**Background**

A field-study centre watches woodland plots and gardens between staff visits. It wants a small six-legged walking robot that crosses paths, roots and rough grass, sends pictures home, and waits outdoors between rounds. Its own staff will maintain the robot with hand tools.

**Goals**

- Walk at 0.3 m/s or more on level ground, with 0.5 kg of extra payload.
- Pass over stones and roots 40 mm high without touching them with the body, at every point of the step.
- Run for 2 hours on one charge, and recover at least 20 Wh on a clear summer day while parked outside.
- When stopped, see the horizon all round.
- Let staff exchange a failed drive motor without taking off a leg or opening a sealed side.

**Constraints**

- Ten robots a year.
- With the legs at any angle, fit within 800 mm long, 450 mm wide and 400 mm high, to pass between planting beds and stand on the store's shelves.
- Mass no more than 6.5 kg, so that one person can carry it.
- Protection to IP54.
- A stop button must cut drive power without relying on software.
- Use the centre's equipment: a phone of 115 x 59 x 9 mm for position and data, which needs a radio view of the sky; a 45 mm square USB camera board with holes 38 mm apart; and a panoramic mirror lens 58 mm across with a 20 mm spigot. Mains adapters have 5.5 x 2.1 mm plugs.
- Material and bought parts should stay below 2,500 euros a robot.
- The maker is a small metalworking shop. It can't lay up carbon laminate, and has no money for hardened mould tools.

**Design reasoning**

**What a step asks of the robot**

I budget 5 kg. A count piece by piece comes nearer 5.7 kg, so I size the loads for 6.2 kg with payload. Three legs stand at a time, one on one side and two on the other. A hard footfall on the single leg is three times half the weight: 3 x 6.2 x 9.81 / 2 = 91 N, taken as 90 N. A skid in a turn adds 25 N sideways at the foot.

**Legs that turn instead of bend**

Jointed legs need at least two actuators each, so twelve or more, all sealed and with cables crossing joints. That breaks the cost aim. A leg that turns endlessly on one shaft needs neither.

A straight spoke lifts the body well, but when one set of three hands over to the other, all spokes lie level and the belly lands. An oblong disc on an off-centre shaft always has some of itself underneath. Mine is 204 x 186 mm with the shaft 80 mm off centre. It reaches 173.5 mm at most, and 102 mm when level. The lowest cover screws hang 55 mm below the shafts, so clearance runs from 47 to 119 mm.

The level position is also the lowest, so the robot settles there when parked and needs no brake.

**Fitting six discs into 800 x 450 mm**

With all legs of a side in one plane, the shafts must stand over 347 mm apart to keep the swept circles clear. The robot would then be over 1,040 mm long. I put the middle legs further out: their outer faces are 197 mm from the middle, those of the end legs 171 mm. That leaves 11 mm between discs. The shafts can close up to 190 mm, where an end leg still passes the 8 mm middle shaft with 12.5 mm to spare. The swept room is 727 x 395 x 347 mm.

**Two motors, four belts**

One motor a leg would give free gaits, but adds four gearmotors, couplings and drivers to the bill. I use one motor a side. Toothed belts link its three shafts 1:1 and hold neighbouring legs half a turn apart. Running the sides at different speeds steers the robot. A magnet in each middle shaft's end, and an angle sensor facing it, tell the controller how to bring the sides back into step.

The lift is steepest with the legs level: 6.2 x 9.81 x 0.080 m = 4.9 N m. The side with two feet down carries 54 % of it, or 2.6 N m, and about 2.7 with the belts' losses. The gearmotor (190:1, 25 W) is rated here at 3 N m. At 21 mN m/A and 60 % efficiency, that takes 1.3 A. The driver's limit of 3.3 A gives about 8 N m. The gearhead allows 7 N m continuous and 10 peak, the jaw coupling 7.5 and 15. Landing on the next three legs adds perhaps 3 N m, an estimate to be tested, so the legs slow from 30 to 10 rpm through the 30 degrees around each change.

Each belt is 535 mm long and 15 mm wide, on 30-tooth pulleys. The way round is 530 mm, so it goes on slack, and an idler in an open slot then presses its back in. At 8 N m it pulls 8 / 0.0239 = 335 N, still to be checked against the belt maker's limit.

**Keeping leg blows out of the gearhead**

Each leg shaft runs in two 10 x 22 x 6 mm bearings. The outer one locates the shaft; the inner one floats. On driven shafts a milled bridge carries the inner bearing over the coupling, so the gearhead passes torque only.

The shafts are 303 stainless, which leaves the sensor's magnetic field alone. The worst bending section is where a middle shaft drops to 8 mm, 40.5 mm from the leg's mid-plane. Footfall and outward skid together give 90 x 40.5 + 25 x 173.5 = 8.0 N m, or 160 MPa on 50 mm³. Cold-drawn bar has about 400 MPa. The drive's full 8 N m of torque on top would make it about 210 MPa. Fatigue at the step isn't in this sum, and has to be worked out before release.

**A leg this shop can make**

Laminate is ruled out. Printed nylon has about a fortieth of aluminium's stiffness. I estimate that the aluminium leg buckles near 640 N, so the same shape in nylon would fold at about 16 N, far below a footfall. The legs are therefore milled from 6061 plate and anodised: rim 1.8 mm, web 1 mm, and 2.5 mm within 35 mm of the shaft. A sawn bar and two M4 screws through the rim clamp each leg to a flat on its shaft.

**Frame, box and skin**

Each side is a 3 mm inner plate and a 4 mm outer plate, cut by laser and finished by milling, on six turned posts. A folded 5052 box, 132 mm wide, joins the sides. Plates and sheet need no tooling of their own.

The side covers are vacuum-formed ASA with 1 degree of draft. The tool sees no high pressure, so it can be made in the shop. The end legs run 5 mm from the cover's face, and 4 mm from the bosses round the shafts.

Lip seals close the shafts. Sponge bands close the covers, foam frames the lid and tower, sealant the box's seams, and a membrane vent lets the air breathe.

**Sky above, horizon around**

The lid is polycarbonate, because metal would screen the phone that hangs beneath it. Two 3.5 W solar panels fill the lid fore and aft. Between them a clear tower holds the camera under its mirror. With the legs level their tops stand 102 mm above the shafts. The mirror's surface starts at 145.3 mm, so that a leg parked on a 40 mm stone stays below it. Spacers tapped at both ends carry the camera, and studs through its board join them to the posts under the mirror.

**Supply and cables**

The pack holds 14.4 V x 6 Ah = 86 Wh. It sits low in the middle under a strap. The stop button breaks the coil of the relay that feeds the motors, and also shuts the drivers' inputs through logic gates. Each kind of lead has its own plug family, so a motor lead can't enter the pack's socket. No cable crosses a moving joint. The front motor's supply and encoder leads lie in separate clips on the floor.

**Building and mending it**

Each side is built on its inner plate: carriers, posts, shafts, belts, outer plate, bearings and seals, then idlers. The sides go onto the box, the covers over them, then board, pack and charger. The lid is built up separately and plugged in by three leads. The end legs go on before the middle ones.

For a motor exchange the lid comes off and two screws free the motor's mount. Motor, mount and half the coupling leave into the box. Only some 17 mm is free behind the motor, so it must be drawn back and swung out.

**Check against the brief**

- Speed: a turn carries the robot 0.94 m without slip and takes 2.67 s, so 0.35 m/s. To be tested on a low pack, and on hard ground, where the anodised rims may slip.
- Payload: the drive carries 0.5 kg on level ground, but with little left of the continuous rating for slopes. Missed as a fitting: the model has no mount, and the phone needs the 60 x 86 mm of lid left free on each side of the tower for its view of the sky. Before release the robot must get a mount that leaves the phone's sky, the panels' sun and the mirror's horizon open. Its place, the size of the load and the robot's balance with it have to be worked out; what the load does to the phone's reception has to be tested.
- Clearance: met, 47 mm at the lowest point of the step, over stones of 40 mm.
- Running time: 86 Wh / 30 W = 2.9 h; the 30 W is to be tested.
- Daylight charging: 7 W x 5 h = 35 Wh before losses; to be tested, with one side of the robot turned to the midday sun. The tower's shadow then falls between the panels around noon, but earlier and later the mirror shades part of one panel. If that panel gave nothing for 3 of the 5 hours, 7 W x 2 h + 3.5 W x 3 h = 24.5 Wh would be left before losses. These may then take no more than 4.5 Wh, which a sum for charger and warm panels has yet to show.
- Horizon: met by the sum on flat ground and among stones up to 40 mm, and to be tested; missed on slopes steeper than 7 degrees. A mirror only 1.3 mm above level legs would lose the horizon to a leg that stands 1 degree high (80 mm x sin 1° = 1.4 mm), and ground 3 mm higher under one set of three lets the legs settle that far off level (2 x 80 mm x sin 1° = 2.8 mm). A leg parked on a 40 mm stone stands 40 mm higher, so the mirror must start above 102 + 40 = 142 mm; it starts at 145.3 mm. The furthest leg tops are 320 mm away and 43 mm lower, so on a steeper slope the uphill legs hide part of the horizon. This stays open: the centre has to say how steep its parking places are, and the tower must grow to suit, for which the 400 mm limit leaves 69 mm. Raised legs cross the picture in walking.
- Motor exchange: no leg or side is disturbed, and hex keys and a spanner do the work; the swing is to be tried on the first build.
- Size: met, 727 x 395 x 347 mm within 800 x 450 x 400 mm.
- Mass: 5 kg budgeted, 5.7 kg counted; met by either figure, with 6.5 kg allowed.
- IP54: to be tested.
- Stop button: met, by the relay.
- Centre's equipment: phone, camera, lens and adapter plug all fit. The phone's reception is to be tested, as the tower's metal plate stands over its middle.
- Cost: not costed, so the 2,500 euros aren't shown to suffice; material and bought parts must be priced first. Two motors instead of six, standard drive parts and no hardened moulds serve it.

Weak spots that stay open: the covers are drawn 85 mm deep, and their 1.6 mm wall is a mean. Unless the sheet is stretched to a bubble first, the rim may thin to about 1 mm, so the forming must include that stretch. I estimate that the drivers hold 8 N m for only about a second. How long roots and rough grass ask for more than 3 N m must be worked out, and the drivers made larger if it is longer than they can hold. Wherever a cover has been off, the seam sealant must be renewed at the box's top corners, where it meets the cover's rim.

design.py (build123d, millimetres) builds the pieces and their assembly, and ends with product, the parts list, where each made piece names the folder of its shop programs. Its other words: bodies: what moves as one, the first standing still; joins: how the copies of a body hold; joints: a tree, each at 0 in the pose drawn; couples: gears, screws, belts and cables; rolls: how it runs on the floor; cables: drawn only; order: each copy with the way it comes from, and how far; show: about six seconds of the product at work; along: threaded on before the wire is fixed; in_place: wound, tied or threaded where it sits; carries: the load of its use; yearly: how many are made in a year; spec: the ratings, loads, sizes and flows of such a product; drives: what moves each axis; tools: tool points with their payload; balances: it walks, flies, swims or balances. Part 1 of 2:

FILE: design.py
import math

from build123d import *


# x runs across, y along (front at -y). A side unit has its own frame: u along, v up from the shafts, w out from the middle.
# The right unit is the left one turned half round, so both use the same pieces.

# ---- legs and pose
PITCH = 190
LEG_R, LEG_STRAIGHT, LEG_OFFSET, LEG_W = 93, 18, 80, 15
LEG_WALL, LEG_WEB = 1.8, 1
LEG_EDGE_R, LEG_BLEND_R, LEG_CORNER_R = 3, 3, 11  # outside edge, foot of the rim, and corners of the hollow
ROOT_R, ROOT_T = 35, 2.5  # the web is thicker round the hub
END_LEG_W, MID_LEG_W = 171, 197  # outer faces
PHASE = 7
SHAFT_Z = LEG_R + LEG_OFFSET * math.cos(math.radians(PHASE)) + LEG_STRAIGHT / 2 * math.sin(math.radians(PHASE))
HUB_L, HUB_FOOT, HUB_GAP, HUB_R = 24, 40, 0.5, 3  # the hub stands on the rim, in one with the leg
BAR_W, BAR_T, HUB_SCREW_X, HUB_Z = 10, 8, 7.5, -9  # two screws draw the bar onto the shaft's flat
LEG_HOLE, LEG_HOLE_DEPTH = 9.5, 1

# ---- skin
BODY_L, BODY_H, BOX_W, COVER_W = 440, 104, 66, 151
COVER_WALL, COVER_R, COVER_EDGE = 1.6, 6, 4
DRAFT = 1  # for the forming tool
COVER_BOSS_D, COVER_BOSS_H, COVER_HOLE = 22, 1, 12
WALL_Y, FLOOR_V, SHEET, BEND_R = 208, -48, 1, 1  # floor and rear wall
ROD_U, ROD_V, ROD_D = 213, 42, 4
ROD_THREAD, ROD_CORE, ROD_TAP, ROD_HOLE = 2.5, 2.05, 6, 2.9  # the rods are spacers, tapped at both ends
LID_W, LID_T, LID_R, LID_GAP = 170, 2, 3, 1.3
STUD_U, STUD_W, STUD_L = 199, 78, 20
MID_SCREW_U = 38.5  # low screws behind the panels and under the covers
PANEL_W, PANEL_L, PANEL_T, PANEL_Y, PANEL_LIFT = 164, 150, 3.5, 118, 3
CELL_PITCH, CELL_SEAM, CELL_SEAM_DEPTH = 40, 0.8, 0.2  # four strips of cells
TOWER, TOWER_WALL, TOWER_H, TOWER_TOP, TOWER_TOP_T = 50, 2, 75, 52, 3  # walls and inside of the tower; its height lets the mirror see over a leg on a 40 mm stone
MIRROR_D, MIRROR_H = 58, 24

# ---- side frame
INNER_T, OUTER_T, OUTER_W = 3, 4, 130
BAND_T, BAND_SQUEEZE, BAND_RAMP = 3, 1, (1.8, 2.5)  # a wedge: the cover's rim passes its low edge and rides up it
GROOVE_W, GROOVE_DEPTH = 1.2, 1  # in the inner plate's edge, for the band's foot
RIB_L, RIB_H, RIB_T, RIB_W = 410, 10, 3, 83  # keeps the cover's lower wall on the band between its screws
PLATE_L = BODY_L - 2 * (COVER_WALL + BAND_T - BAND_SQUEEZE)
PLATE_H = BODY_H - 2 * (COVER_WALL + BAND_T - BAND_SQUEEZE)
PLATE_R = COVER_R - (BODY_H - PLATE_H) / 2
PLATE_W = BOX_W + INNER_T  # outboard face of the inner plate
WINDOWS, WINDOW_L, WINDOW_FOOT, WINDOW_R = ((57, 73), (131, 77.5)), 69, -36.5, 8  # place and height; they and the eyes lighten the plate
EYE_D, EYE_U, EYE_V = 13, 176.5, 29
POST_V, POST_D, POST_SPIGOT, POST_SPIGOT_L, POST_TAP, POST_CORE = 31, 8, 6, 2, 9, 28
LOBE_R, SPINE, EAR, ARM = 20.5, 16, 12, 14
BLOCK_L, BLOCK_H, BLOCK_BELOW, BLOCK_V, BLOCK_SCREW_U, BLOCK_TAP = 14, 12.5, 3.5, 42, 4, 6.5
BLOCK_ABOVE = 8.1  # reaches the inside of the cover
LEAD = 0.4  # lead-in chamfers
TAP_RUN_OUT = 2  # core hole beyond a blind thread
FIT = 0.02  # comes off pilots and spigots
CLEAR3, CLEAR4, CLEAR5 = 3.4, 4.5, 5.5
COUNTERSINK3, SUNK_HEAD = 6.8, 2.24  # ISO 10642; the head in diameters
WASHER_T, WASHER_FITTED = 2, 1.45  # sealing washers, free and squeezed

# ---- shafts
BEARING_D, BEARING_OD, BEARING_B, RING_D = 10, 22, 6, 13.8  # 6900-2RS, in H7 bores
PRESS_SEAT, FLOAT = BEARING_D + 0.01, 0.5  # the inboard bearing is pressed on (m5) and floats in its bore, this far off the lip
SLIDE_SEAT, END_PLAY = BEARING_D - 0.01, 0.2  # the outboard one locates; it and the pulleys slide off (g6) for a change of belt
SEAL_OD, SEAL_B = 19, 7  # DIN 3760 AS 10 x 19 x 7
CLIP_D, CLIP_GROOVE, CLIP_T = 9.6, 1.1, 1  # DIN 471 10 x 1
KEY, KEY_SEAT, KEY_TOP, KEY_L, MOTOR_KEY_L = 3, 1.8, 1.4, 18, 10  # DIN 6885 A 3 x 3
TIP_D, FLAT, TIP_PROUD, COLLAR_D = 8, 3, 0.5, 12.5
FLAT_L = TIP_PROUD - HUB_Z + BAR_W / 2  # its end stops the clamp bar
TAPER_W, TAPER_L = 147, 2
INNER_BEARING_W, BRIDGE_BEARING_W, OUTER_BEARING_W = 68, 102, 132
LANE_A, LANE_B = 89, 109  # inboard faces of the pulleys
SHAFT_START, DRIVE_START, DRIVE_KEY_W, STUB_D = 67, 89.5, 95.5, 9
MAGNET_D, MAGNET_T, MAGNET_SEAT = 6, 3, 6.1
CARRIER_D, FLANGE_D, CARRIER_PCD, CARRIER_ANGLES = 26, 39, 32, (60, 180, 300)
INNER_FLANGE_T, OUTER_FLANGE_T, OUTER_SPIGOT = 5, 2, 2
INNER_CARRIER_L, OUTER_CARRIER_L, LIP_D, NOSE_T, NOSE_HOLE = 9, 15.3, 19, 1, 14
SLEEVE_BORE, SHAFT_GASKET_BORE = 10.1, 21

# ---- drive
TEETH, BELT_PITCH, BELT_W, BELT_BACK = 30, 5, 15, 1.5  # HTD 535-5M-15: 5 longer than the way round its pulleys, so it goes on slack
PULLEY_R, PULLEY_W, PULLEY_FLANGE_D, PULLEY_WEB, SET_SCREW_L = 23.3, 20, 51, 4, 6
IDLER_D, IDLER_W, IDLER_V = 20, 16, 13
IDLER_LOW, ARM_TOP = 10, 24  # the slot is open at the top; at its foot the idler takes up a belt of 536.5
GEARHEAD_D, GEARHEAD_L, MOTOR_D, MOTOR_L, ENCODER_D, ENCODER_L = 32, 46, 30, 50, 28, 12
MOTOR_PILOT, MOTOR_PCD, MOTOR_SHAFT_D, MOTOR_SHAFT_L = 19, 26, 8, 16
MOUNT_T, MOUNT_RECESS, MOUNT_HOLE, MOTOR_OPENING = 4, 2.5, 12, 32  # the motor comes off inside the box, with its mount and its half of the coupling
COUPLING_D, COUPLING_L, COUPLING_W, COUPLING_HUB_L = 30, 35, 66.5, 11  # jaw coupling size 14; it takes 0.15 of offset and 1 degree
DRIVE_STEP = COUPLING_W + COUPLING_L - LEAD  # the hub's mouth stops on the drive shaft's cone, which starts here
JAW_L, SPIDER_T, SPIDER_ARM, SPIDER_CORE, SLIT, PINCH_AT = 11.5, 10, 6, 12, 1.5, (3.5, 10)
BRIDGE_H, BRIDGE_CHANNEL, BRIDGE_GAP, BRIDGE_R = 39, 33.5, 34, 3  # the channel leaves the coupling's hub room for the shaft's end play
BRIDGE_CORNERS = ((15, 8), (9.5, 24))
BRIDGE_V, BRIDGE_SCREW_U, BRIDGE_TAP, DOWEL_D, DOWEL_L, DOWEL_DEPTH = 20.5, 6, 9, 3, 12, 5
HANDOVER_ARC, HANDOVER_SPEED, SPEED = 30, 60, 180  # degrees, and degrees a second: the legs slow down while the tripods change

# ---- centre box and its contents
TOP_FLANGE, FLOOR_FLANGE_U, FLOOR_FLANGE_V, WALL_FLANGE_V, RELIEF, BOX_PLAY = 11, 188, -36, 45.5, 1, 0.2
CLINCH_U, CLINCH_V, CLINCH_HOLE = (-150, -50, 50, 150), -41, 4.2
BEAD_W, BEAD_T, BEAD_R = 3, 2.6, 0.2
FLOOR_TOP = FLOOR_V + SHEET
STOP_AT, SWITCH_AT, JACK_AT, VENT_AT = (0, 27), (40, 28), (-40, 28), (0, -29)  # x, v on the rear wall
STOP_HOLE, SWITCH_HOLE, JACK_HOLE, VENT_HOLE = 16.2, (19.2, 12.9), 8.2, 12.2
PACK, PAD_T, PAD_GAP = (74, 68, 38), 3, 2
STRAP_W, STRAP_FOOT, STRAP_TAB_W, STRAP_TAB, STRAP_PLAY, STRAP_SCREW_X, STRAP_HOLE = 30, 15, 40, 14, 0.3, 47, 4
BOARD, BOARD_T, BOARD_R, BOARD_Y, BOARD_HOLES, STANDOFF_H = (112, 100), 1.6, 3, 102, (102, 90), 8
PHONE, PHONE_SHIFT, PHONE_PAD, PHONE_PAD_Y = (59, 115, 9), 3, (50, 10), 48  # it hangs across under the plastic lid, between the panels, where it sees the sky
CRADLE_WALL, CRADLE_PLAY, CRADLE_LIFT, CRADLE_BOSS_D, CRADLE_WINDOW = 2, 0.3, 4, 10, (26, 76)
CRADLE_EAR, CLAMP_PITCH, CLAMP_W, CLAMP_T, INSERT_D, INSERT_L = 10, 74, 16, 2, 4, 4
CHARGER, CHARGER_EARS, CHARGER_Y = (44, 60, 15), 70, -108
HEX_POST_L, TOWER_POSTS, CAMERA_SPACER_D, CAMERA_T, CAMERA_TAP, CAMERA_STUD_L = 20, 38, 6, 1.5, 8, 12
CAMERA_LIFT = TOWER_H - HEX_POST_L - CAMERA_T
MIRROR_SPIGOT, MIRROR_HOLE = 20, 20.4
USB_HUB, USB_HUB_Y, USB_PORT_X, USB_TONGUE, USB_GRIP = (65, 30, 10), 100, 12, (12, 4.5, 9), (14, 7, 16)  # USB type A
LID_GASKET_T, LID_GASKET_W, LID_GASKET_EAR, LID_STOP_D, LID_STOP_T = 2, 4, 13, 6, 1.5
LEAD_HOLE, CAMERA_HOLE, JUNCTION = 12, 16, (36, 20)  # the leads pass with their plugs on
PANEL_PAD, PANEL_PAD_X = (20, 144), 69  # over the gasket, so that the panels stiffen the lid there
MOTOR_LEAD_X, ENCODER_LEAD_X, CLIP_Y = -58, -47.5, (-45, -130)
# Each job has its own family of plug, so that none fits a socket where it could do harm: the socket's size, and the height with its plug.
FAMILIES = {"Pack": ((10.2, 5.2, 10.7), 19), "Switch": ((9.6, 5.4, 12.8), 23), "Charger": ((9.7, 4.4, 9.9), 17), "Power": ((7.9, 8.5, 10), 16.5),
            "Stop": ((5.9, 4.5, 6), 8), "Signal": ((12.4, 5.8, 7), 10), "Input": ((8.6, 8.6, 9), 17), "Thermistor": ((4.5, 3.5, 4.5), 7)}
PINS, PLUG_GRIP = {"Pack": (5, 1.8), "Switch": (5.5, 1.4), "Power": (3.96, 1.7)}, 0.04  # pitch and hole of the heavy pins
# sockets on the board: family, x, y, turn
SOCKETS = {"J1": ("Pack", 22, -42, 0), "J2": ("Switch", 49, -10, 90), "J3": ("Charger", 37, -42, 0), "J4": ("Stop", -8, 43, 0), "J5": ("Power", -36, 42, 0), "J6": ("Power", 36, 42, 0),
           "J7": ("Signal", -38, -43, 0), "J8": ("Signal", 10, 43, 0), "J9": ("Signal", 2, -43, 0), "J10": ("Signal", -49, -24, 90), "J11": ("Signal", -18, -43, 0)}
# sockets in the charger's top: front panel, rear panel, charge socket, and the pack's thermistor
CHARGER_PORTS = [("Input", 0, -18), ("Input", 14, -18), ("Input", -14, -18), ("Thermistor", 14, 20)]

STATIONS = (-PITCH, 0, PITCH)  # driven, middle, idle
FOOT = (Align.CENTER, Align.CENTER, Align.MIN)
HANG = (Align.CENTER, Align.CENTER, Align.MAX)
LID_V = BODY_H / 2 + LID_GAP
LID_TOP = LID_V + LID_T
SLOPE = math.tan(math.radians(DRAFT))
RIM_Y = LEG_OFFSET - LEG_R
MOTOR_W = BOX_W - MOUNT_T  # face of the gearhead
JUNCTION_Y = PANEL_Y + PANEL_L / 2 - JUNCTION[1] / 2


def polar(diameter, angles):
    return [(diameter / 2 * math.cos(math.radians(a)), diameter / 2 * math.sin(math.radians(a))) for a in angles]


def corners(x, y):
    return [(i * x / 2, j * y / 2) for j in (-1, 1) for i in (-1, 1)]


CARRIER_HOLES = polar(CARRIER_PCD, CARRIER_ANGLES)
MOTOR_HOLES = polar(MOTOR_PCD, (45, 135, 225, 315))
BRIDGE_SCREWS, MOUNT_SCREWS = ([(u, -BRIDGE_V), (u, BRIDGE_V)] for u in (-BRIDGE_SCREW_U, BRIDGE_SCREW_U))
BRIDGE_HOLES = BRIDGE_SCREWS + MOUNT_SCREWS
DOWELS = [(0, -BRIDGE_V), (0, BRIDGE_V)]
POSTS = [(u, v) for u in STATIONS for v in (-POST_V, POST_V)]
COVER_SCREW_U = (-STUD_U, -MID_SCREW_U, MID_SCREW_U, STUD_U)
BLOCKS = [(u, v) for v in (-BLOCK_V, BLOCK_V) for u in COVER_SCREW_U]
BLOCK_SCREWS = [(u + du, v) for u, v in BLOCKS for du in (-BLOCK_SCREW_U, BLOCK_SCREW_U)]
RODS = corners(2 * ROD_U, 2 * ROD_V)
LID_STUDS, LID_SCREWS = corners(2 * STUD_W, 2 * STUD_U), corners(2 * STUD_W, 2 * MID_SCREW_U)
TOWER_HOLES = corners(TOWER_POSTS, TOWER_POSTS)
STANDOFFS = [(x, BOARD_Y + y) for x, y in corners(*BOARD_HOLES)]
STRAP_SCREWS = [(-STRAP_SCREW_X, 0), (STRAP_SCREW_X, 0)]
FLOOR_STUDS = [(0, CHARGER_Y + s * CHARGER_EARS / 2) for s in (-1, 1)]
CLIPS = [(x, y) for x in (MOTOR_LEAD_X, ENCODER_LEAD_X) for y in CLIP_Y]


def turned(profile):
    """Half section (radius, z) of a round piece, ready to revolve."""
    with BuildSketch(Plane.XZ) as half:
        Polygon(*profile, align=None)
    return half.sketch


def holes(places, diameter, z, depth):
    """Holes along z, from z upward."""
    with Locations([(x, y, z) for x, y in places]):
        Cylinder(diameter / 2, depth, align=FOOT, mode=Mode.SUBTRACT)


def mouths(places, diameter, z, way=1):
    """Lead-in chamfers of holes, in the face at z that looks up (way 1) or down."""
    with Locations([Location((x, y, z), (0 if way < 0 else 180, 0, 0)) for x, y in places]):
        Cone(diameter / 2 + LEAD, diameter / 2, LEAD, align=FOOT, mode=Mode.SUBTRACT)


def countersinks(places, z, way=1):
    """Seats for M3 countersunk heads, in the face at z that looks up (way 1) or down."""
    with Locations([Location((x, y, z), (0 if way < 0 else 180, 0, 0)) for x, y in places]):
        Cone(COUNTERSINK3 / 2, 0, COUNTERSINK3 / 2, align=FOOT, mode=Mode.SUBTRACT)


# ---------------------------------------------------------------- legs
def leg_outline(inset=0):
    with BuildSketch() as outline, Locations((0, LEG_OFFSET)):
        SlotCenterToCenter(LEG_STRAIGHT, 2 * (LEG_R - inset))
    return outline.sketch


def hub_outline():
    with BuildSketch() as outline:
        Polygon((-HUB_FOOT / 2, RIM_Y), (HUB_FOOT / 2, RIM_Y), (HUB_L / 2, FLAT - HUB_GAP), (-HUB_L / 2, FLAT - HUB_GAP), align=None)
        fillet(outline.vertices().group_by(Axis.Y)[-1], HUB_R)
    return outline.sketch


def root_outline():
    with BuildSketch() as outline:
        Circle(ROOT_R)
    return outline.sketch


def hollow_outline(island):
    """The inside of the rim, less an island that stands on it."""
    with BuildSketch() as outline:
        add(leg_outline(LEG_WALL))
        add(island, mode=Mode.SUBTRACT)
        fillet(outline.vertices().group_by(Axis.Y)[0], LEG_CORNER_R)
    return outline.sketch


def leg_hollow(island, floor):
    with BuildPart() as hollow:
        extrude(Plane.XY.offset(-floor) * hollow_outline(island), amount=LEG_W, dir=(0, 0, -1))
        fillet(hollow.edges().group_by(Axis.Z)[-1], LEG_BLEND_R)
    return hollow.part


def make_leg():
    """An open dish, z = 0 at its outer face."""
    outline, hollows = leg_outline(), [leg_hollow(hub_outline(), ROOT_T), leg_hollow(root_outline(), LEG_WEB)]
    with BuildPart() as leg:
        extrude(outline, amount=-LEG_W)
        fillet(leg.edges().group_by(Axis.Z)[-1], LEG_EDGE_R)
        for hollow in hollows:
            add(hollow, mode=Mode.SUBTRACT)
        holes([(0, 0)], TIP_D, -LEG_W, LEG_W)
        holes([(0, 0)], LEG_HOLE, -LEG_HOLE_DEPTH, LEG_HOLE_DEPTH)
        mouths([(0, 0)], TIP_D, -LEG_W, -1)
        with BuildSketch(Plane.XZ.offset(-FLAT)), Locations((-HUB_SCREW_X, HUB_Z), (HUB_SCREW_X, HUB_Z)):
            Circle(CLEAR4 / 2)
        extrude(amount=FLAT - RIM_Y, mode=Mode.SUBTRACT)
    return leg.part


def make_clamp_bar():
    with BuildPart() as bar:
        Box(HUB_L, BAR_W, BAR_T, align=FOOT)
        holes([(-HUB_SCREW_X, 0), (HUB_SCREW_X, 0)], 4, 0, BAR_T)
    return bar.part


# ---------------------------------------------------------------- shafts: z is the distance from the robot's middle
def shaft_profile(kind):
    """Outside of a shaft as (radius, z), from its inner end to its tip."""
    press, seat, collar, tip, groove = PRESS_SEAT / 2, SLIDE_SEAT / 2, COLLAR_D / 2, (TIP_D - FIT) / 2, OUTER_BEARING_W + BEARING_B
    end = (MID_LEG_W if kind == "middle" else END_LEG_W) + TIP_PROUD
    if kind == "drive":
        stub, shoulder = (STUB_D - FIT) / 2, BRIDGE_BEARING_W + BEARING_B
        inner = [(stub - LEAD, DRIVE_START), (stub, DRIVE_START + LEAD), (stub, DRIVE_STEP), (press, DRIVE_STEP + 2 * LEAD), (press, shoulder), (collar, shoulder), (collar, LANE_B), (seat, LANE_B)]
    else:
        shoulder = INNER_BEARING_W + BEARING_B
        inner = [(press - LEAD, SHAFT_START), (press, SHAFT_START + LEAD), (press, shoulder), (collar, shoulder), (collar, LANE_A), (seat, LANE_A)]
    clip = [(seat, groove), (CLIP_D / 2, groove), (CLIP_D / 2, groove + CLIP_GROOVE), (seat, groove + CLIP_GROOVE)]
    return inner + clip + [(seat, TAPER_W), (tip, TAPER_W + TAPER_L), (tip, end - LEAD), (tip - LEAD, end)]


def key_seats(kind):
    """Middle, length and floor radius of each key seat; all face the same way as the flat."""
    lanes = {"drive": [LANE_B], "middle": [LANE_A, LANE_B], "idle": [LANE_A]}[kind]
    seats = [(lane + PULLEY_W / 2, KEY_L, BEARING_D / 2 - KEY_SEAT) for lane in lanes]
    return seats + [(DRIVE_KEY_W, MOTOR_KEY_L, STUB_D / 2 - KEY_SEAT)] * (kind == "drive")


def shaft(kind):
    profile = shaft_profile(kind)
    start, end = profile[0][1], profile[-1][1]
    with BuildPart() as part:
        revolve(turned([(0, start), *profile, (0, end)]), Axis.Z)
        for middle, length, floor in key_seats(kind):
            with BuildSketch(Plane.XZ.offset(floor)), Locations((0, middle)):
                SlotOverall(length, KEY, rotation=90)
            extrude(amount=KEY, mode=Mode.SUBTRACT)
        with Locations((0, -FLAT, end)):
            Box(TIP_D, TIP_D, FLAT_L, align=(Align.CENTER, Align.MAX, Align.MAX), mode=Mode.SUBTRACT)
        if kind == "middle":
            holes([(0, 0)], MAGNET_SEAT, start, MAGNET_T)
    return part.part


def make_drive_shaft():
    return shaft("drive")


def make_middle_shaft():
    return shaft("middle")


def make_idle_shaft():
    return shaft("idle")


def tube(outside, bore, length, edge=0.3):
    with BuildPart() as part:
        Cylinder(outside / 2, length, align=FOOT)
        holes([(0, 0)], bore, 0, length)
        if edge:
            chamfer(part.edges().filter_by(GeomType.CIRCLE).group_by(SortBy.RADIUS)[-1], edge)
    return part.part


SHORT_SLEEVE_L, LONG_SLEEVE_L = (OUTER_BEARING_W - END_PLAY - lane - PULLEY_W for lane in (LANE_B, LANE_A))
SHORT_SPACER_L, LONG_SPACER_L = (OUTER_W - lane - (PULLEY_W + IDLER_W) / 2 for lane in (LANE_B, LANE_A))
SPACER_D, SPACER_NOSE, SPACER_FOOT_D, SPACER_FOOT_L, SPACER_EDGE = 10, 1, 16, 5, 0.3  # the foot bears on both sides of the idler's slot


def make_short_sleeve():
    return tube(COLLAR_D, SLEEVE_BORE, SHORT_SLEEVE_L)


def make_long_sleeve():
    return tube(COLLAR_D, SLEEVE_BORE, LONG_SLEEVE_L)


def spacer_profile(length):
    """Outside of an idler's spacer as (radius, z), from its nose on the idler's core to its foot on the outer plate."""
    nose, foot, step = SPACER_D / 2, SPACER_FOOT_D / 2, max(length - SPACER_FOOT_L, SPACER_NOSE)
    return [(nose - SPACER_EDGE, 0), (nose, SPACER_EDGE), (nose, step), (foot, step), (foot, length - SPACER_EDGE), (foot - SPACER_EDGE, length)]


def idler_spacer(length):
    with BuildPart() as spacer:
        revolve(turned([(0, 0), *spacer_profile(length), (0, length)]), Axis.Z)
        holes([(0, 0)], CLEAR5, 0, length)
    return spacer.part


def make_short_idler_spacer():
    return idler_spacer(SHORT_SPACER_L)


def make_long_idler_spacer():
    return idler_spacer(LONG_SPACER_L)


# ---------------------------------------------------------------- side frame
def inner_plate_outline():
    with BuildSketch() as outline:
        RectangleRounded(PLATE_L, PLATE_H, PLATE_R)
        for u, height in WINDOWS:
            with Locations((-u, WINDOW_FOOT), (u, WINDOW_FOOT)):
                RectangleRounded(WINDOW_L, height, WINDOW_R, align=(Align.CENTER, Align.MIN), mode=Mode.SUBTRACT)
        with Locations(corners(2 * EYE_U, 2 * EYE_V)):
            Circle(EYE_D / 2, mode=Mode.SUBTRACT)
        with Locations((-PITCH, 0)):
            Circle(MOTOR_OPENING / 2, mode=Mode.SUBTRACT)
    return outline.sketch


def plate_ring(outside, inside, z):
    """A ring round the inner plate, between two distances from its edge."""
    with BuildSketch(Plane.XY.offset(z)) as ring:
        for grow, mode in ((outside, Mode.ADD), (inside, Mode.SUBTRACT)):
            RectangleRounded(PLATE_L + 2 * grow, PLATE_H + 2 * grow, PLATE_R + grow, mode=mode)
    return ring.sketch


GROOVE_Z = (INNER_T - GROOVE_W) / 2
SUNK_SCREWS = BLOCK_SCREWS + [(u - PITCH, v) for u, v in BRIDGE_SCREWS]  # these heads lie flush, behind the box's flanges and the motor's mount
INNER_PLATE_HOLES = {
    CARRIER_D: [(0, 0), (PITCH, 0)],
    POST_SPIGOT: POSTS,
    DOWEL_D - FIT: [(u - PITCH, v) for u, v in DOWELS],
    ROD_HOLE: RODS,
    CLEAR3: [(s + u, v) for s in (0, PITCH) for u, v in CARRIER_HOLES] + [(u - PITCH, v) for u, v in MOUNT_SCREWS] + SUNK_SCREWS + [(u, CLINCH_V) for u in CLINCH_U],
}


def make_inner_plate():
    with BuildPart() as plate:
        extrude(inner_plate_outline(), amount=INNER_T)
        for diameter, places in INNER_PLATE_HOLES.items():
            holes(places, diameter, 0, INNER_T)
        for diameter in (CARRIER_D, POST_SPIGOT):
            mouths(INNER_PLATE_HOLES[diameter], diameter, INNER_T)
        countersinks(SUNK_SCREWS, 0, -1)
        extrude(plate_ring(1, -GROOVE_DEPTH, GROOVE_Z), amount=GROOVE_W, mode=Mode.SUBTRACT)
    return plate.part


def outer_plate_outline():
    with BuildSketch() as outline:
        Rectangle(2 * PITCH, SPINE)
        with Locations([(u, 0) for u in STATIONS]):
            Circle(LOBE_R)
            SlotCenterToCenter(2 * POST_V, EAR, rotation=90)
        with Locations([(s * PITCH / 2, ARM_TOP / 2) for s in (-1, 1)]):
            Rectangle(ARM, ARM_TOP)
        fillet([p for p in outline.vertices() if 1 < abs(p.Y) < LOBE_R], 5)
        with Locations([(s * PITCH / 2, ARM_TOP) for s in (-1, 1)]):
            SlotCenterToCenter(2 * (ARM_TOP - IDLER_LOW), CLEAR5, rotation=90, mode=Mode.SUBTRACT)
        fillet([p for p in outline.vertices() if abs(p.Y - ARM_TOP) < FIT], 1.5)
    return outline.sketch


def make_outer_plate():
    shafts = [(u, 0) for u in STATIONS]
    with BuildPart() as plate:
        extrude(outer_plate_outline(), amount=OUTER_T)
        holes(shafts, LIP_D, 0, OUTER_T)
        holes(shafts, CARRIER_D, OUTER_T - OUTER_SPIGOT, OUTER_SPIGOT)
        mouths(shafts, CARRIER_D, OUTER_T)
        holes(POSTS, POST_SPIGOT, 0, OUTER_T)
        mouths(POSTS, POST_SPIGOT, 0, -1)
        holes([(s + u, v) for s in STATIONS for u, v in CARRIER_HOLES], 3, 0, OUTER_T)
    return plate.part


POST_L = OUTER_W - PLATE_W


def make_frame_post():
    r, pilot, tip = POST_D / 2, (POST_SPIGOT - FIT) / 2, POST_SPIGOT_L
    half = [(pilot - 0.3, -tip), (pilot, 0.3 - tip), (pilot, 0), (r, 0)]
    with BuildPart() as post:
        revolve(turned([(0, -tip), *half, *[(x, POST_L - z) for x, z in reversed(half)], (0, POST_L + tip)]), Axis.Z)
        for z in (-tip, POST_L + tip - POST_TAP):
            holes([(0, 0)], 4, z, POST_TAP)
        for z in (-tip, POST_L + tip - POST_CORE):
            holes([(0, 0)], 3.3, z, POST_CORE)
    return post.part


def make_inner_carrier():
    """z = 0 is the inboard face of the plate."""
    pilot, seat, lip, top = (CARRIER_D - FIT) / 2, BEARING_OD / 2, INNER_BEARING_W - FLOAT - BOX_W, INNER_CARRIER_L
    flange = INNER_T + INNER_FLANGE_T
    with BuildPart() as carrier:
        revolve(turned([(LIP_D / 2, 0), (pilot - LEAD, 0), (pilot, LEAD), (pilot, INNER_T), (FLANGE_D / 2, INNER_T), (FLANGE_D / 2, flange), (CARRIER_D / 2, flange),
                        (CARRIER_D / 2, top), (seat + LEAD, top), (seat, top - LEAD), (seat, lip), (LIP_D / 2, lip)]), Axis.Z)
        holes(CARRIER_HOLES, 3, INNER_T, INNER_FLANGE_T)
    return carrier.part


def make_outer_carrier():
    """z = 0 is the spigot's end; seal and bearing both go in from there."""
    pilot, seat, seal, top = (CARRIER_D - FIT) / 2, BEARING_OD / 2, SEAL_OD / 2, OUTER_CARRIER_L
    flange = OUTER_SPIGOT + OUTER_FLANGE_T
    with BuildPart() as carrier:
        revolve(turned([(seat + LEAD, 0), (pilot - LEAD, 0), (pilot, LEAD), (pilot, OUTER_SPIGOT), (FLANGE_D / 2, OUTER_SPIGOT), (FLANGE_D / 2, flange), (CARRIER_D / 2, flange),
                        (CARRIER_D / 2, top), (NOSE_HOLE / 2, top), (NOSE_HOLE / 2, top - NOSE_T), (seal, top - NOSE_T), (seal, BEARING_B + LEAD), (seal + LEAD, BEARING_B),
                        (seat, BEARING_B), (seat, LEAD)]), Axis.Z)
        holes(CARRIER_HOLES, CLEAR3, OUTER_SPIGOT, OUTER_FLANGE_T)
    return carrier.part


def bridge_outline():
    (a, b), (c, d) = BRIDGE_CORNERS
    with BuildSketch() as outline:
        Polygon((a, b), (c, d), (-c, d), (-a, b), (-a, -b), (-c, -d), (c, -d), (a, -b), align=None)
        fillet(outline.vertices(), BRIDGE_R)
    return outline.sketch


def make_bearing_bridge():
    with BuildPart() as bridge:
        extrude(bridge_outline(), amount=BRIDGE_H)
        Box(2 * BRIDGE_GAP, BRIDGE_GAP, BRIDGE_CHANNEL, align=FOOT, mode=Mode.SUBTRACT)
        holes([(0, 0)], BEARING_OD, 0, BRIDGE_H)
        mouths([(0, 0)], BEARING_OD, BRIDGE_H)
        holes(BRIDGE_HOLES, 3, 0, BRIDGE_TAP)
        holes(BRIDGE_HOLES, 2.5, 0, BRIDGE_TAP + TAP_RUN_OUT)
        holes(DOWELS, DOWEL_D + FIT, 0, DOWEL_DEPTH + 1.5)
    return bridge.part


def make_motor_mount():
    """z = 0 is the gearhead's face; it shares the bridge's dowels."""
    with BuildPart() as mount:
        extrude(bridge_outline(), amount=MOUNT_T)
        holes([(0, 0)], MOUNT_HOLE, 0, MOUNT_T)
        holes([(0, 0)], MOTOR_PILOT, 0, MOUNT_RECESS)
        mouths([(0, 0)], MOTOR_PILOT, 0, -1)
        holes(MOTOR_HOLES + MOUNT_SCREWS, CLEAR3, 0, MOUNT_T)
        countersinks(MOTOR_HOLES, MOUNT_T)
        holes(DOWELS, DOWEL_D + FIT, 0, MOUNT_T)
    return mount.part


def block_outline():
    with BuildSketch() as outline:
        with Locations((0, (BLOCK_ABOVE - BLOCK_BELOW) / 2)):
            RectangleRounded(BLOCK_L, BLOCK_ABOVE + BLOCK_BELOW, 1)
    return outline.sketch


def make_cover_block():
    with BuildPart() as block:
        extrude(block_outline(), amount=BLOCK_H)
        chamfer(block.edges().group_by(Axis.Z)[-1], LEAD)
        for diameter, depth in ((3, BLOCK_TAP), (2.5, BLOCK_TAP + TAP_RUN_OUT)):
            holes([(-BLOCK_SCREW_U, 0), (BLOCK_SCREW_U, 0)], diameter, 0, depth)
        with BuildSketch(Plane.XZ), Locations((0, STUD_W - PLATE_W)):
            Circle(3 / 2)
        extrude(amount=BLOCK_L, both=True, mode=Mode.SUBTRACT)
    return block.part


def cover_body(wall=0.0, past=0.0):
    """The side cover as a solid, z = 0 at its rim; with wall, the room inside; past lengthens it beyond the rim."""
    grow, face = past * SLOPE - wall, COVER_W - BOX_W - wall
    with BuildPart() as solid:
        with BuildSketch(Plane.XY.offset(-past)):
            RectangleRounded(BODY_L + 2 * grow, BODY_H + 2 * grow, COVER_R + grow)
        extrude(amount=face + past, taper=DRAFT)
        fillet(solid.edges().group_by(Axis.Z)[-1], COVER_EDGE - wall)
        with Locations([(u, 0, face) for u in STATIONS]):
            Cone(COVER_BOSS_D / 2 - wall / 4, COVER_BOSS_D / 2 - 2 * COVER_BOSS_H - wall / 4, COVER_BOSS_H, align=FOOT)
    return solid.part


def make_side_cover():
    outside, room = cover_body(), cover_body(COVER_WALL, 1)
    with BuildPart() as cover:
        add(outside)
        add(room, mode=Mode.SUBTRACT)
        holes([(u, 0) for u in STATIONS], COVER_HOLE, 0, COVER_W)
        with BuildSketch(Plane.XZ), Locations([(u, STUD_W - BOX_W) for u in COVER_SCREW_U]):
            Circle(CLEAR3 / 2)
        extrude(amount=BODY_H, both=True, mode=Mode.SUBTRACT)
    return cover.part


def make_cover_rib():
    with BuildPart() as rib:
        with BuildSketch():
            Trapezoid(RIB_L, RIB_H, 45, align=(Align.CENTER, Align.MIN))
        extrude(amount=RIB_T)
    return rib.part


def make_shaft_gasket():
    return tube(CARRIER_D, SHAFT_GASKET_BORE, PAD_T, 0)


# ---------------------------------------------------------------- centre box: z = 0 at the shafts
def bent(points, thickness=SHEET, radius=BEND_R):
    """Section of a bent strip whose middle line has these corners."""
    with BuildSketch() as section:
        with BuildLine():
            FilletPolyline(*points, radius=radius + thickness / 2)
        trace(line_width=thickness)
    return section.sketch


def make_centre_box():
    t, bend = SHEET, SHEET + BEND_R
    wall, floor, top, side = WALL_Y - t / 2, FLOOR_V + t / 2, BODY_H / 2 - t / 2, BOX_W - t / 2
    tub = bent([(TOP_FLANGE - WALL_Y, top), (-wall, top), (-wall, floor), (wall, floor), (wall, top), (WALL_Y - TOP_FLANGE, top)])
    floor_flanges = bent([(-side, FLOOR_FLANGE_V), (-side, floor), (side, floor), (side, FLOOR_FLANGE_V)])
    wall_flanges = bent([(-side, PLATE_L / 2), (-side, wall), (side, wall), (side, PLATE_L / 2)])
    with BuildPart() as box:
        extrude(Plane.YZ * tub, amount=BOX_W - BOX_PLAY, both=True)
        # the strip is cut back where the flanges bend, with a relief at their ends
        with Locations([(s * BOX_W, 0, FLOOR_V) for s in (-1, 1)]):
            Box(2 * bend, 2 * (FLOOR_FLANGE_U + RELIEF), 4 * t, mode=Mode.SUBTRACT)
        with Locations([(x, y, 0) for x, y in corners(2 * BOX_W, 2 * WALL_Y)]):
            Box(2 * bend, 4 * bend, 2 * (WALL_FLANGE_V + RELIEF), mode=Mode.SUBTRACT)
        with Locations([(x, y, FLOOR_V) for x, y in corners(2 * BOX_W, 2 * WALL_Y)]):
            Box(2 * bend, 2 * bend, 2 * bend, mode=Mode.SUBTRACT)
        extrude(Plane.XZ * floor_flanges, amount=FLOOR_FLANGE_U, both=True)
        for turn in (0, 180):
            extrude(Rot(0, 0, turn) * wall_flanges, amount=WALL_FLANGE_V, both=True)
        with BuildSketch(Plane.YZ):
            with Locations(RODS):
                Circle(ROD_HOLE / 2)
            with Locations([(u, CLINCH_V) for u in CLINCH_U]):
                Circle(CLINCH_HOLE / 2)
        extrude(amount=BOX_W, both=True, mode=Mode.SUBTRACT)
        holes(STANDOFFS, CLINCH_HOLE, FLOOR_V, t)
        holes(FLOOR_STUDS, 3, FLOOR_V, t)
        holes(STRAP_SCREWS, CLEAR3, FLOOR_V, t)
        with BuildSketch(Plane.XZ.offset(-WALL_Y)):
            for place, diameter in ((STOP_AT, STOP_HOLE), (JACK_AT, JACK_HOLE), (VENT_AT, VENT_HOLE)):
                with Locations(place):
                    Circle(diameter / 2)
            with Locations(SWITCH_AT):
                Rectangle(*SWITCH_HOLE)
        extrude(amount=t, mode=Mode.SUBTRACT)
    return box.part


def make_seam_bead():
    """Sealant between the box and the left side; it fills the grooves at the bends, the reliefs, and the slits at the lips' ends, flush under the lid's gasket."""
    wall, floor, top = WALL_Y - SHEET / 2, FLOOR_V + SHEET / 2, BODY_H / 2
    run, box = bent([(-wall, top), (-wall, floor), (wall, floor), (wall, top)], BEAD_T, BEAD_R), make_centre_box()
    with BuildPart() as bead:
        extrude(Plane.YZ.offset(BOX_W) * run, amount=BEAD_W, dir=(-1, 0, 0))
        with Locations([(BOX_W, s * (WALL_Y - TOP_FLANGE / 2), top - BEAD_T) for s in (-1, 1)]):
            for width, height in ((BOX_PLAY, BEAD_T), (BEAD_W, BEAD_T - SHEET)):  # in the slit, and under the lip
                Box(width, TOP_FLANGE, height, align=(Align.MAX, Align.CENTER, Align.MIN))
        add(box, mode=Mode.SUBTRACT)
    return bead.part


ROD_L = 2 * (BOX_W - SHEET)


def make_tie_rod():
    with BuildPart() as rod:
        Cylinder(ROD_D / 2, ROD_L)
        for diameter, depth in ((ROD_THREAD, ROD_TAP), (ROD_CORE, ROD_TAP + TAP_RUN_OUT)):
            for z in (-ROD_L / 2, ROD_L / 2 - depth):
                holes([(0, 0)], diameter, z, depth)
    return rod.part


STRAP_H = PAD_GAP + PACK[2]  # floor to the underside of the strap


def make_battery_strap():
    t = SHEET
    leg, tab, top = PACK[0] / 2 + STRAP_PLAY + t / 2, PACK[1] / 2 + STRAP_PLAY + t / 2, STRAP_H + t / 2
    hat = bent([(-leg - STRAP_FOOT, t / 2), (-leg, t / 2), (-leg, top), (leg, top), (leg, t / 2), (leg + STRAP_FOOT, t / 2)])
    tabs = bent([(-tab, top - STRAP_TAB), (-tab, top), (tab, top), (tab, top - STRAP_TAB)])
    with BuildPart() as strap:
        extrude(Plane.XZ * hat, amount=STRAP_W / 2, both=True)
        extrude(Plane.YZ * tabs, amount=STRAP_TAB_W / 2, both=True)
        holes(STRAP_SCREWS, STRAP_HOLE, 0, t)
    return strap.part


def pad(width, length, thickness=PAD_T):
    with BuildPart() as part:
        with BuildSketch():
            RectangleRounded(width, length, 2)
        extrude(amount=thickness)
    return part.part


def make_battery_pad():
    return pad(PACK[0] - 4, PACK[1] - 4)


def make_phone_pad():
    return pad(*PHONE_PAD)


def make_panel_pad():
    return pad(*PANEL_PAD, PANEL_LIFT)


CRADLE_H = CRADLE_WALL + PAD_GAP + PHONE[2]
CLAMP_HOLES = [(-CLAMP_PITCH / 2, 0), (CLAMP_PITCH / 2, 0)]
CRADLE_HOLES = [(x, y + PHONE_SHIFT) for x, y in TOWER_HOLES]


def make_phone_cradle():
    """It hangs upside down on the camera's screws; the camera's lead runs out between its bosses."""
    wide, long = PHONE[0] + 2 * CRADLE_PLAY, PHONE[1] + 2 * CRADLE_PLAY
    with BuildPart() as cradle:
        with BuildSketch():
            RectangleRounded(wide + 2 * CRADLE_WALL, long + 2 * CRADLE_WALL, 4)
            SlotCenterToCenter(CLAMP_PITCH, CRADLE_EAR)
        extrude(amount=CRADLE_H)
        with BuildSketch(), Locations(CRADLE_HOLES):
            Circle(CRADLE_BOSS_D / 2)
        extrude(amount=-CRADLE_LIFT)
        with BuildSketch(Plane.XY.offset(CRADLE_WALL)):
            RectangleRounded(wide, long, 2)
            with Locations((0, long / 2)):  # notch for the plug
                Rectangle(20, 3 * CRADLE_WALL)
        extrude(amount=CRADLE_H, mode=Mode.SUBTRACT)
        with BuildSketch():
            RectangleRounded(*CRADLE_WINDOW, 5)
        extrude(amount=CRADLE_WALL, mode=Mode.SUBTRACT)
        holes(CRADLE_HOLES, CLEAR3, -CRADLE_LIFT, CRADLE_LIFT)
        holes(CRADLE_HOLES, 6.4, 0, CRADLE_WALL)
        holes(CLAMP_HOLES, INSERT_D, CRADLE_H - INSERT_L - 2, INSERT_L + 2)
    return cradle.part


def make_phone_clamp():
    with BuildPart() as clamp:
        with BuildSketch():
            RectangleRounded(CLAMP_PITCH + CRADLE_EAR, CLAMP_W, 4)
        extrude(amount=CLAMP_T)
        holes(CLAMP_HOLES, CLEAR3, 0, CLAMP_T)
    return clamp.part


def make_controller_board():
    with BuildPart() as board:
        with BuildSketch():
            RectangleRounded(*BOARD, BOARD_R)
        extrude(amount=BOARD_T)
        holes(corners(*BOARD_HOLES), 3.2, 0, BOARD_T)
        for family, x, y, turn in SOCKETS.values():
            if family in PINS:
                pitch, hole = PINS[family]
                holes([(x + dx, y + dy) for dx, dy in polar(pitch, (turn, turn + 180))], hole, 0, BOARD_T)
    return board.part


# ---------------------------------------------------------------- lid and camera tower
def lid_outline():
    with BuildSketch() as outline:
        RectangleRounded(LID_W, 2 * WALL_Y, LID_R)
    return outline.sketch


LID_HOLES = {CLEAR3: LID_STUDS + LID_SCREWS + TOWER_HOLES, LEAD_HOLE: [(0, -JUNCTION_Y), (0, JUNCTION_Y)], CAMERA_HOLE: [(0, 0)]}


def make_lid():
    with BuildPart() as lid:
        extrude(lid_outline(), amount=LID_T)
        for diameter, places in LID_HOLES.items():
            holes(places, diameter, 0, LID_T)
    return lid.part


def make_lid_gasket():
    """A narrow frame over the cover bands and the box's lips, with an ear round each screw"""
    wide, long = 2 * (BOX_W + 1), 2 * (WALL_Y - TOP_FLANGE + 2)
    with BuildPart() as gasket:
        with BuildSketch():
            RectangleRounded(wide + 2 * LID_GASKET_W, long + 2 * LID_GASKET_W, LID_GASKET_W)
            with Locations([(x - math.copysign(LID_GASKET_W / 2, x), y) for x, y in LID_STUDS + LID_SCREWS]):
                RectangleRounded(LID_GASKET_EAR + LID_GASKET_W, LID_GASKET_EAR, 2)
            RectangleRounded(wide, long, 2, mode=Mode.SUBTRACT)
        extrude(amount=LID_GASKET_T)
        holes(LID_STUDS + LID_SCREWS, LID_STOP_D + 0.4, 0, LID_GASKET_T)
    return gasket.part


TOWER_SLEEVE_H = TOWER_H - PAD_GAP


def make_tower_gasket():
    with BuildPart() as gasket:
        with BuildSketch():
            RectangleRounded(TOWER, TOWER, TOWER_WALL + 1)
        extrude(amount=PAD_T)
        holes(TOWER_HOLES, 7, 0, PAD_T)
        holes([(0, 0)], TOWER_POSTS, 0, PAD_T)
    return gasket.part


def make_tower_sleeve():
    with BuildPart() as sleeve:
        with BuildSketch():
            RectangleRounded(TOWER, TOWER, TOWER_WALL + 1)
            RectangleRounded(TOWER - 2 * TOWER_WALL, TOWER - 2 * TOWER_WALL, 1, mode=Mode.SUBTRACT)
        extrude(amount=TOWER_SLEEVE_H)
    return sleeve.part


def tower_plate_outline():
    with BuildSketch() as outline:
        RectangleRounded(TOWER_TOP, TOWER_TOP, 3)
    return outline.sketch


def make_tower_plate():
    with BuildPart() as plate:
        extrude(tower_plate_outline(), amount=TOWER_TOP_T)
        holes(TOWER_HOLES, CLEAR3, 0, TOWER_TOP_T)
        holes([(0, 0)], MIRROR_HOLE, 0, TOWER_TOP_T)
    return plate.part


def make_camera_spacer():
    """Tapped at both ends: a screw enters from below the lid, a stud from the camera's side."""
    with BuildPart() as spacer:
        Cylinder(CAMERA_SPACER_D / 2, CAMERA_LIFT, align=FOOT)
        chamfer(spacer.edges().filter_by(GeomType.CIRCLE), 0.3)
        holes([(0, 0)], 2.5, 0, CAMERA_LIFT)
        for z in (0, CAMERA_LIFT - CAMERA_TAP):
            holes([(0, 0)], 3, z, CAMERA_TAP)
    return spacer.part


# ---------------------------------------------------------------- bought parts
def cap_screw(d, length):
    head, key = {2.5: (4.5, 2), 3: (5.5, 2.5), 4: (7, 3), 5: (8.5, 4)}[d]
    with BuildPart() as screw:
        Cylinder(head / 2, d, align=FOOT)
        chamfer(screw.edges().group_by(Axis.Z)[-1], d / 10)
        Cylinder(d / 2, length, align=HANG)
        with BuildSketch(Plane.XY.offset(d)):
            RegularPolygon(key / 2, 6, major_radius=False)
        extrude(amount=-d / 2, mode=Mode.SUBTRACT)
    return screw.part


def button_screw(d, length):
    head, high, key = {3: (5.7, 1.65, 2), 4: (7.6, 2.2, 2.5)}[d]
    with BuildPart() as screw:
        with BuildSketch(Plane.XZ):
            with BuildLine():
                Polyline((key * 0.65, high), (0, high), (0, -length), (d / 2, -length), (d / 2, 0), (head / 2, 0), (head / 2, high * 0.15))
                RadiusArc((head / 2, high * 0.15), (key * 0.65, high), -head * 0.6)
            make_face()
        revolve(axis=Axis.Z)
        with BuildSketch(Plane.XY.offset(high)):
            RegularPolygon(key / 2, 6, major_radius=False)
        extrude(amount=-high * 0.6, mode=Mode.SUBTRACT)
    return screw.part


def countersunk_screw(d, length):
    head = SUNK_HEAD * d
    with BuildPart() as screw:
        Cylinder(d / 2, length, align=HANG)
        Cone(0, head / 2, head / 2, align=HANG)
        with BuildSketch():
            RegularPolygon(d / 3, 6, major_radius=False)
        extrude(amount=-1.2, mode=Mode.SUBTRACT)
    return screw.part


def set_screw(d, length):
    with BuildPart() as screw:
        Cylinder(d / 2, length, align=HANG)
        chamfer(screw.edges().group_by(Axis.Z)[0], d * 0.12)
        with BuildSketch():
            RegularPolygon(d / 4, 6, major_radius=False)
        extrude(amount=-1.5, mode=Mode.SUBTRACT)
    return screw.part


def nut(d, flats, high, collar=0):
    with BuildPart() as part:
        with BuildSketch():
            RegularPolygon(flats / 2, 6, major_radius=False)
        extrude(amount=high)
        if collar:
            Cylinder(flats / 2 - 0.25, high + collar, align=FOOT)
        holes([(0, 0)], d, 0, high + collar)
    return part.part


def pin(d, length):
    with BuildPart() as part:
        Cylinder(d / 2, length, align=FOOT)
        chamfer(part.edges().filter_by(GeomType.CIRCLE), 0.2)
    return part.part


def round_part(profile):
    with BuildPart() as part:
        revolve(turned(profile), Axis.Z)
    return part.part


def make_circlip():
    with BuildPart() as clip:
        with BuildSketch():
            with Locations((0, -0.4)):
                Circle(6.3)
            with Locations((0, 6.3)):
                RectangleRounded(7.4, 3.4, 1.4)
            Circle(CLIP_D / 2, mode=Mode.SUBTRACT)
            Rectangle(1, 9, align=(Align.CENTER, Align.MIN), mode=Mode.SUBTRACT)
        extrude(amount=CLIP_T)
        holes([(-2.1, 6.4), (2.1, 6.4)], 1.5, 0, CLIP_T)
    return clip.part


def make_key(length):
    with BuildPart() as key:
        with BuildSketch(Plane.XZ):
            SlotOverall(length, KEY, rotation=90)
        extrude(amount=KEY)
    return key.part


def make_pulley():
    """Its set screw bears on the key, and takes the play out of it."""
    pocket, screw_axis = (PULLEY_W - PULLEY_WEB) / 2, Plane.XZ.shift_origin((0, 0, PULLEY_W / 2))
    with BuildPart() as pulley:
        with BuildSketch():
            Circle(PULLEY_R)
            with PolarLocations(PULLEY_R - 0.6, TEETH, start_angle=-90):
                Circle(1.6, mode=Mode.SUBTRACT)
        extrude(amount=PULLEY_W)
        with Locations((0, 0, 0), (0, 0, PULLEY_W - 1)):
            Cylinder(PULLEY_FLANGE_D / 2, 1, align=FOOT)
        with BuildSketch(Plane.XY, Plane.XY.offset(PULLEY_W - pocket)):
            Circle(19)
            Circle(9, mode=Mode.SUBTRACT)
        extrude(amount=pocket, mode=Mode.SUBTRACT)
        with BuildSketch(screw_axis):
            Circle(3.5)
        extrude(amount=20)
        holes([(0, 0)], BEARING_D, 0, PULLEY_W)
        Box(KEY, BEARING_D / 2 + KEY_TOP, PULLEY_W, align=(Align.CENTER, Align.MAX, Align.MIN), mode=Mode.SUBTRACT)
        with BuildSketch(screw_axis):
            Circle(4 / 2)
        extrude(amount=PULLEY_R, mode=Mode.SUBTRACT)
    return pulley.part


def spider_outline():
    with BuildSketch() as outline:
        Rectangle(COUPLING_D, SPIDER_ARM)
        Rectangle(SPIDER_ARM, COUPLING_D)
        Circle(SPIDER_CORE / 2)
    return outline.sketch


def make_coupling_spider():
    with BuildPart() as spider:
        extrude(spider_outline(), amount=SPIDER_T / 2, both=True)
        Cylinder(COUPLING_D / 2 - 0.5, SPIDER_T, mode=Mode.INTERSECT)
        with PolarLocations(11, 2):  # pips that keep it midway between the hubs
            Cylinder(1.5, COUPLING_L - 2 * COUPLING_HUB_L)
    return spider.part


def make_coupling(bore):
    """One clamping hub with its two jaws, z = 0 at its back."""
    (seat, y), r, arms = PINCH_AT, COUPLING_D / 2, spider_outline()
    with BuildPart() as hub:
        Cylinder(r, COUPLING_HUB_L, align=FOOT)
        with BuildSketch(Plane.XY.offset(COUPLING_HUB_L)):
            with Locations((r / 2, r / 2), (-r / 2, -r / 2)):
                Rectangle(r, r)
            add(arms, mode=Mode.SUBTRACT)
            Circle(r, mode=Mode.INTERSECT)
        extrude(amount=JAW_L)
        holes([(0, 0)], bore, 0, COUPLING_HUB_L)
        mouths([(0, 0)], bore, 0, -1)
        Box(KEY, bore / 2 + KEY_TOP, COUPLING_HUB_L, align=(Align.CENTER, Align.MAX, Align.MIN), mode=Mode.SUBTRACT)
        Box(SLIT, r, COUPLING_HUB_L, align=(Align.CENTER, Align.MIN, Align.MIN), mode=Mode.SUBTRACT)
        for diameter, start in ((4, -r), (CLEAR4, 0), (7.4, seat)):  # the screw across the slit
            with BuildSketch(Plane.YZ.offset(start)), Locations((y, COUPLING_HUB_L / 2)):
                Circle(diameter / 2)
            extrude(amount=r, mode=Mode.SUBTRACT)
    return hub.part


def make_cover_band():
    """An endless sponge profile, z = 0 at its inboard face."""
    wedge, foot = plate_ring(BAND_T, 0, 0), plate_ring(0, -GROOVE_DEPTH, GROOVE_Z)
    with BuildPart() as band:
        extrude(wedge, amount=INNER_T)
        top = band.faces().sort_by(Axis.Z)[-1]
        chamfer(top.outer_wire().edges(), *BAND_RAMP, reference=top)
        extrude(foot, amount=GROOVE_W)
    return band.part


def make_belt():
    """Round two pulleys, its upper run pressed in by the idler; teeth are drawn on the free runs."""
    half, reach = PITCH / 2, PULLEY_R + BELT_BACK + IDLER_D / 2
    dip = math.atan2(IDLER_V, half) - math.asin(reach / math.hypot(half, IDLER_V))  # slope of the upper runs
    nx, ny = -math.sin(dip), math.cos(dip)
    with BuildPart() as belt:
        with BuildSketch():
            for r, mode in ((PULLEY_R + BELT_BACK, Mode.ADD), (PULLEY_R, Mode.SUBTRACT)):
                top, low = (r * nx - half, r * ny), ((r - reach) * nx, IDLER_V + (r - reach) * ny)
                with BuildLine():
                    Line((-half, -r), (0, -r))
                    ThreePointArc((-half, -r), (-half - r, 0), top)
                    Line(top, low)
                    RadiusArc(low, (0, IDLER_V + r - reach), r - reach)
                    mirror(about=Plane.YZ)
                make_face(mode=mode)
            runs = [BELT_PITCH * k for k in range(4, 20)]
            lower = [(a - half, -PULLEY_R) for a in runs]
            upper = [(PULLEY_R * nx - half + a * ny, PULLEY_R * ny - a * nx) for a in runs[:-2]]
            with Locations(list({(s * x, y) for x, y in lower + upper for s in (-1, 1)})):
                Circle(BELT_BACK - 0.1)
        extrude(amount=BELT_W / 2, both=True)
    return belt.part

def make_gearmotor():
    with BuildPart() as motor:
        Cylinder(GEARHEAD_D / 2, GEARHEAD_L, align=HANG)
        Cylinder(MOTOR_D / 2, GEARHEAD_L + MOTOR_L, align=HANG)
        Cylinder(ENCODER_D / 2, GEARHEAD_L + MOTOR_L + ENCODER_L, align=HANG)
        Cylinder((MOTOR_PILOT - FIT) / 2, 2, align=FOOT)
        chamfer(motor.edges().group_by(Axis.Z)[-1] + motor.edges().group_by(Axis.Z)[0], LEAD)
        holes([(0, 0)], MOTOR_SHAFT_D + 0.04, -12, 14)
        holes(MOTOR_HOLES, 3, -7, 7)
    return motor.part


def make_gearmotor_output():
    with BuildPart() as output:
        with Locations((0, 0, -12)):
            Cylinder(MOTOR_SHAFT_D / 2, MOTOR_SHAFT_L + 12, align=FOOT)
        chamfer(output.edges().group_by(Axis.Z)[-1], LEAD)
        with BuildSketch(Plane.XZ.offset(MOTOR_SHAFT_D / 2 - KEY_SEAT)), Locations((0, MOTOR_SHAFT_L - 1 - MOTOR_KEY_L / 2)):
            SlotOverall(MOTOR_KEY_L, KEY, rotation=90)
        extrude(amount=KEY)
    return output.part


SENSOR_FLANGE, SENSOR_H = 2, 9


def make_angle_sensor():
    with BuildPart() as sensor:
        Cylinder(FLANGE_D / 2, SENSOR_FLANGE, align=HANG)
        Cylinder(12, SENSOR_H, align=HANG)
        chamfer(sensor.edges().group_by(Axis.Z)[0], 1)
        holes(CARRIER_HOLES, CLEAR3, -SENSOR_FLANGE, SENSOR_FLANGE)
    return sensor.part


def block(size, radius):
    with BuildPart() as part:
        Box(*size, align=FOOT)
        fillet(part.edges(), radius)
    return part.part


def make_phone():
    with BuildPart() as phone:
        with BuildSketch():
            RectangleRounded(*PHONE[:2], 8)
        extrude(amount=PHONE[2])
        fillet(phone.edges().filter_by(Plane.XY), 1.5)
        with Locations((0, PHONE[1] / 2, PHONE[2] / 2)):  # micro USB socket
            Box(6.9, 12, 1.9, mode=Mode.SUBTRACT)
    return phone.part


PHONE_PLUG_L, PHONE_PLUG_H = 8, 7


def make_phone_plug():
    with BuildPart() as plug:
        Box(18, PHONE_PLUG_L, PHONE_PLUG_H, align=(Align.CENTER, Align.MIN, Align.CENTER))
        fillet(plug.edges().filter_by(Axis.Y), 2)
        Box(6.9 + PLUG_GRIP, 5.4, 1.9, align=(Align.CENTER, Align.MAX, Align.CENTER))
    return plug.part


def make_usb_hub():
    """z = 0 is the face that sticks to the lid."""
    wide, high, long = USB_TONGUE
    with BuildPart() as hub:
        Box(*USB_HUB, align=HANG)
        fillet(hub.edges().filter_by(Axis.Z), 2)
        with Locations([(s * USB_PORT_X, -USB_HUB[1] / 2, -USB_HUB[2] / 2) for s in (-1, 1)]):
            Box(wide, 2 * long, high, mode=Mode.SUBTRACT)
    return hub.part


def make_usb_plug():
    with BuildPart() as plug:
        Box(*USB_GRIP, align=FOOT)
        fillet(plug.edges().filter_by(Axis.Z), 2)
        Box(USB_TONGUE[0] + PLUG_GRIP, *USB_TONGUE[1:], align=HANG)
    return plug.part


def charger_port(k):
    """Where a plug stands in the charger's top."""
    family, x, y = CHARGER_PORTS[k]
    return Pos(x, y, CHARGER[2] - FAMILIES[family][0][2])


def make_charger():
    ports = [charger_port(k) * plug(family, 0) for k, (family, _, _) in enumerate(CHARGER_PORTS)]
    with BuildPart() as charger:
        Box(*CHARGER, align=FOOT)
        fillet(charger.edges().filter_by(Axis.Z), 3)
        with BuildSketch():
            SlotCenterToCenter(CHARGER_EARS, 10, rotation=90)
        extrude(amount=2)
        holes([(0, s * CHARGER_EARS / 2) for s in (-1, 1)], CLEAR3, 0, 2)
        add(ports, mode=Mode.SUBTRACT)
    return charger.part


def make_solar_panel():
    with BuildPart() as panel:
        with BuildSketch():
            RectangleRounded(PANEL_W, PANEL_L, 4)
        extrude(amount=PANEL_T)
        chamfer(panel.edges().group_by(Axis.Z)[-1], 0.5)
        with BuildSketch(Plane.XY.offset(PANEL_T)), GridLocations(CELL_PITCH, 0, 3, 1):
            Rectangle(CELL_SEAM, PANEL_L - 4)
        extrude(amount=-CELL_SEAM_DEPTH, mode=Mode.SUBTRACT)
        with Locations((0, PANEL_Y - JUNCTION_Y, 0)):
            Box(*JUNCTION, PANEL_LIFT, align=HANG)
    return panel.part


def make_camera():
    with BuildPart() as camera:
        with BuildSketch():
            RectangleRounded(TOWER_POSTS + 7, TOWER_POSTS + 7, 3)
        extrude(amount=CAMERA_T)
        Box(17, 17, 7, align=FOOT)
        Cylinder(7, 22, align=FOOT)
        Box(10, 5, 4, align=HANG)
        holes(TOWER_HOLES, 3.2, 0, CAMERA_T)
    return camera.part


def make_mirror():
    """A convex mirror that looks down into the camera, on a stalk in the window."""
    under = MIRROR_H - 3
    with BuildPart() as part:
        with BuildSketch(Plane.XZ):
            with BuildLine():
                Polyline((2, under - 9), (2, 9), (4, 9), (4, 8), (2, 8), (2, 6), (0, 6), (0, under), (22, under))
                RadiusArc((22, under), (2, under - 9), 32)
            make_face()
        revolve(axis=Axis.Z)
    return part.part


def make_mirror_cap():
    with BuildPart() as cap:
        Cylinder(MIRROR_D / 2, 3, align=FOOT)
        fillet(cap.edges().filter_by(GeomType.CIRCLE), 1.2)
    return cap.part


def make_rocker_switch():
    with BuildPart() as switch:
        Box(21, 15, 2, align=FOOT)
        Box(19, 12.7, 11, align=HANG)
        with BuildSketch(Plane.XZ):
            Polygon((-8, 2), (8, 2), (8, 5), (0, 3), (-8, 2.5), align=None)
        extrude(amount=5, both=True)
        with BuildSketch(Plane.XZ):  # catches behind the panel
            Polygon((-10.1, -SHEET), (-9.5, -5), (9.5, -5), (10.1, -SHEET), align=None)
        extrude(amount=2, both=True)
        with Locations((-3.5, 0, 0), (3.5, 0, 0)):
            Box(0.8, 4.8, 17, align=HANG)
    return switch.part


def socket(family):
    (width, depth, high), _ = FAMILIES[family]
    with BuildPart() as part:
        Box(width, depth, high, align=FOOT)
        with Locations((0, 0, 2)):
            Box(width - 1.6, depth - 1.6, high, align=FOOT, mode=Mode.SUBTRACT)
            with Locations((0, -depth / 2, 0)):  # keyway
                Box(2, 2, high, align=FOOT, mode=Mode.SUBTRACT)
    return part.part
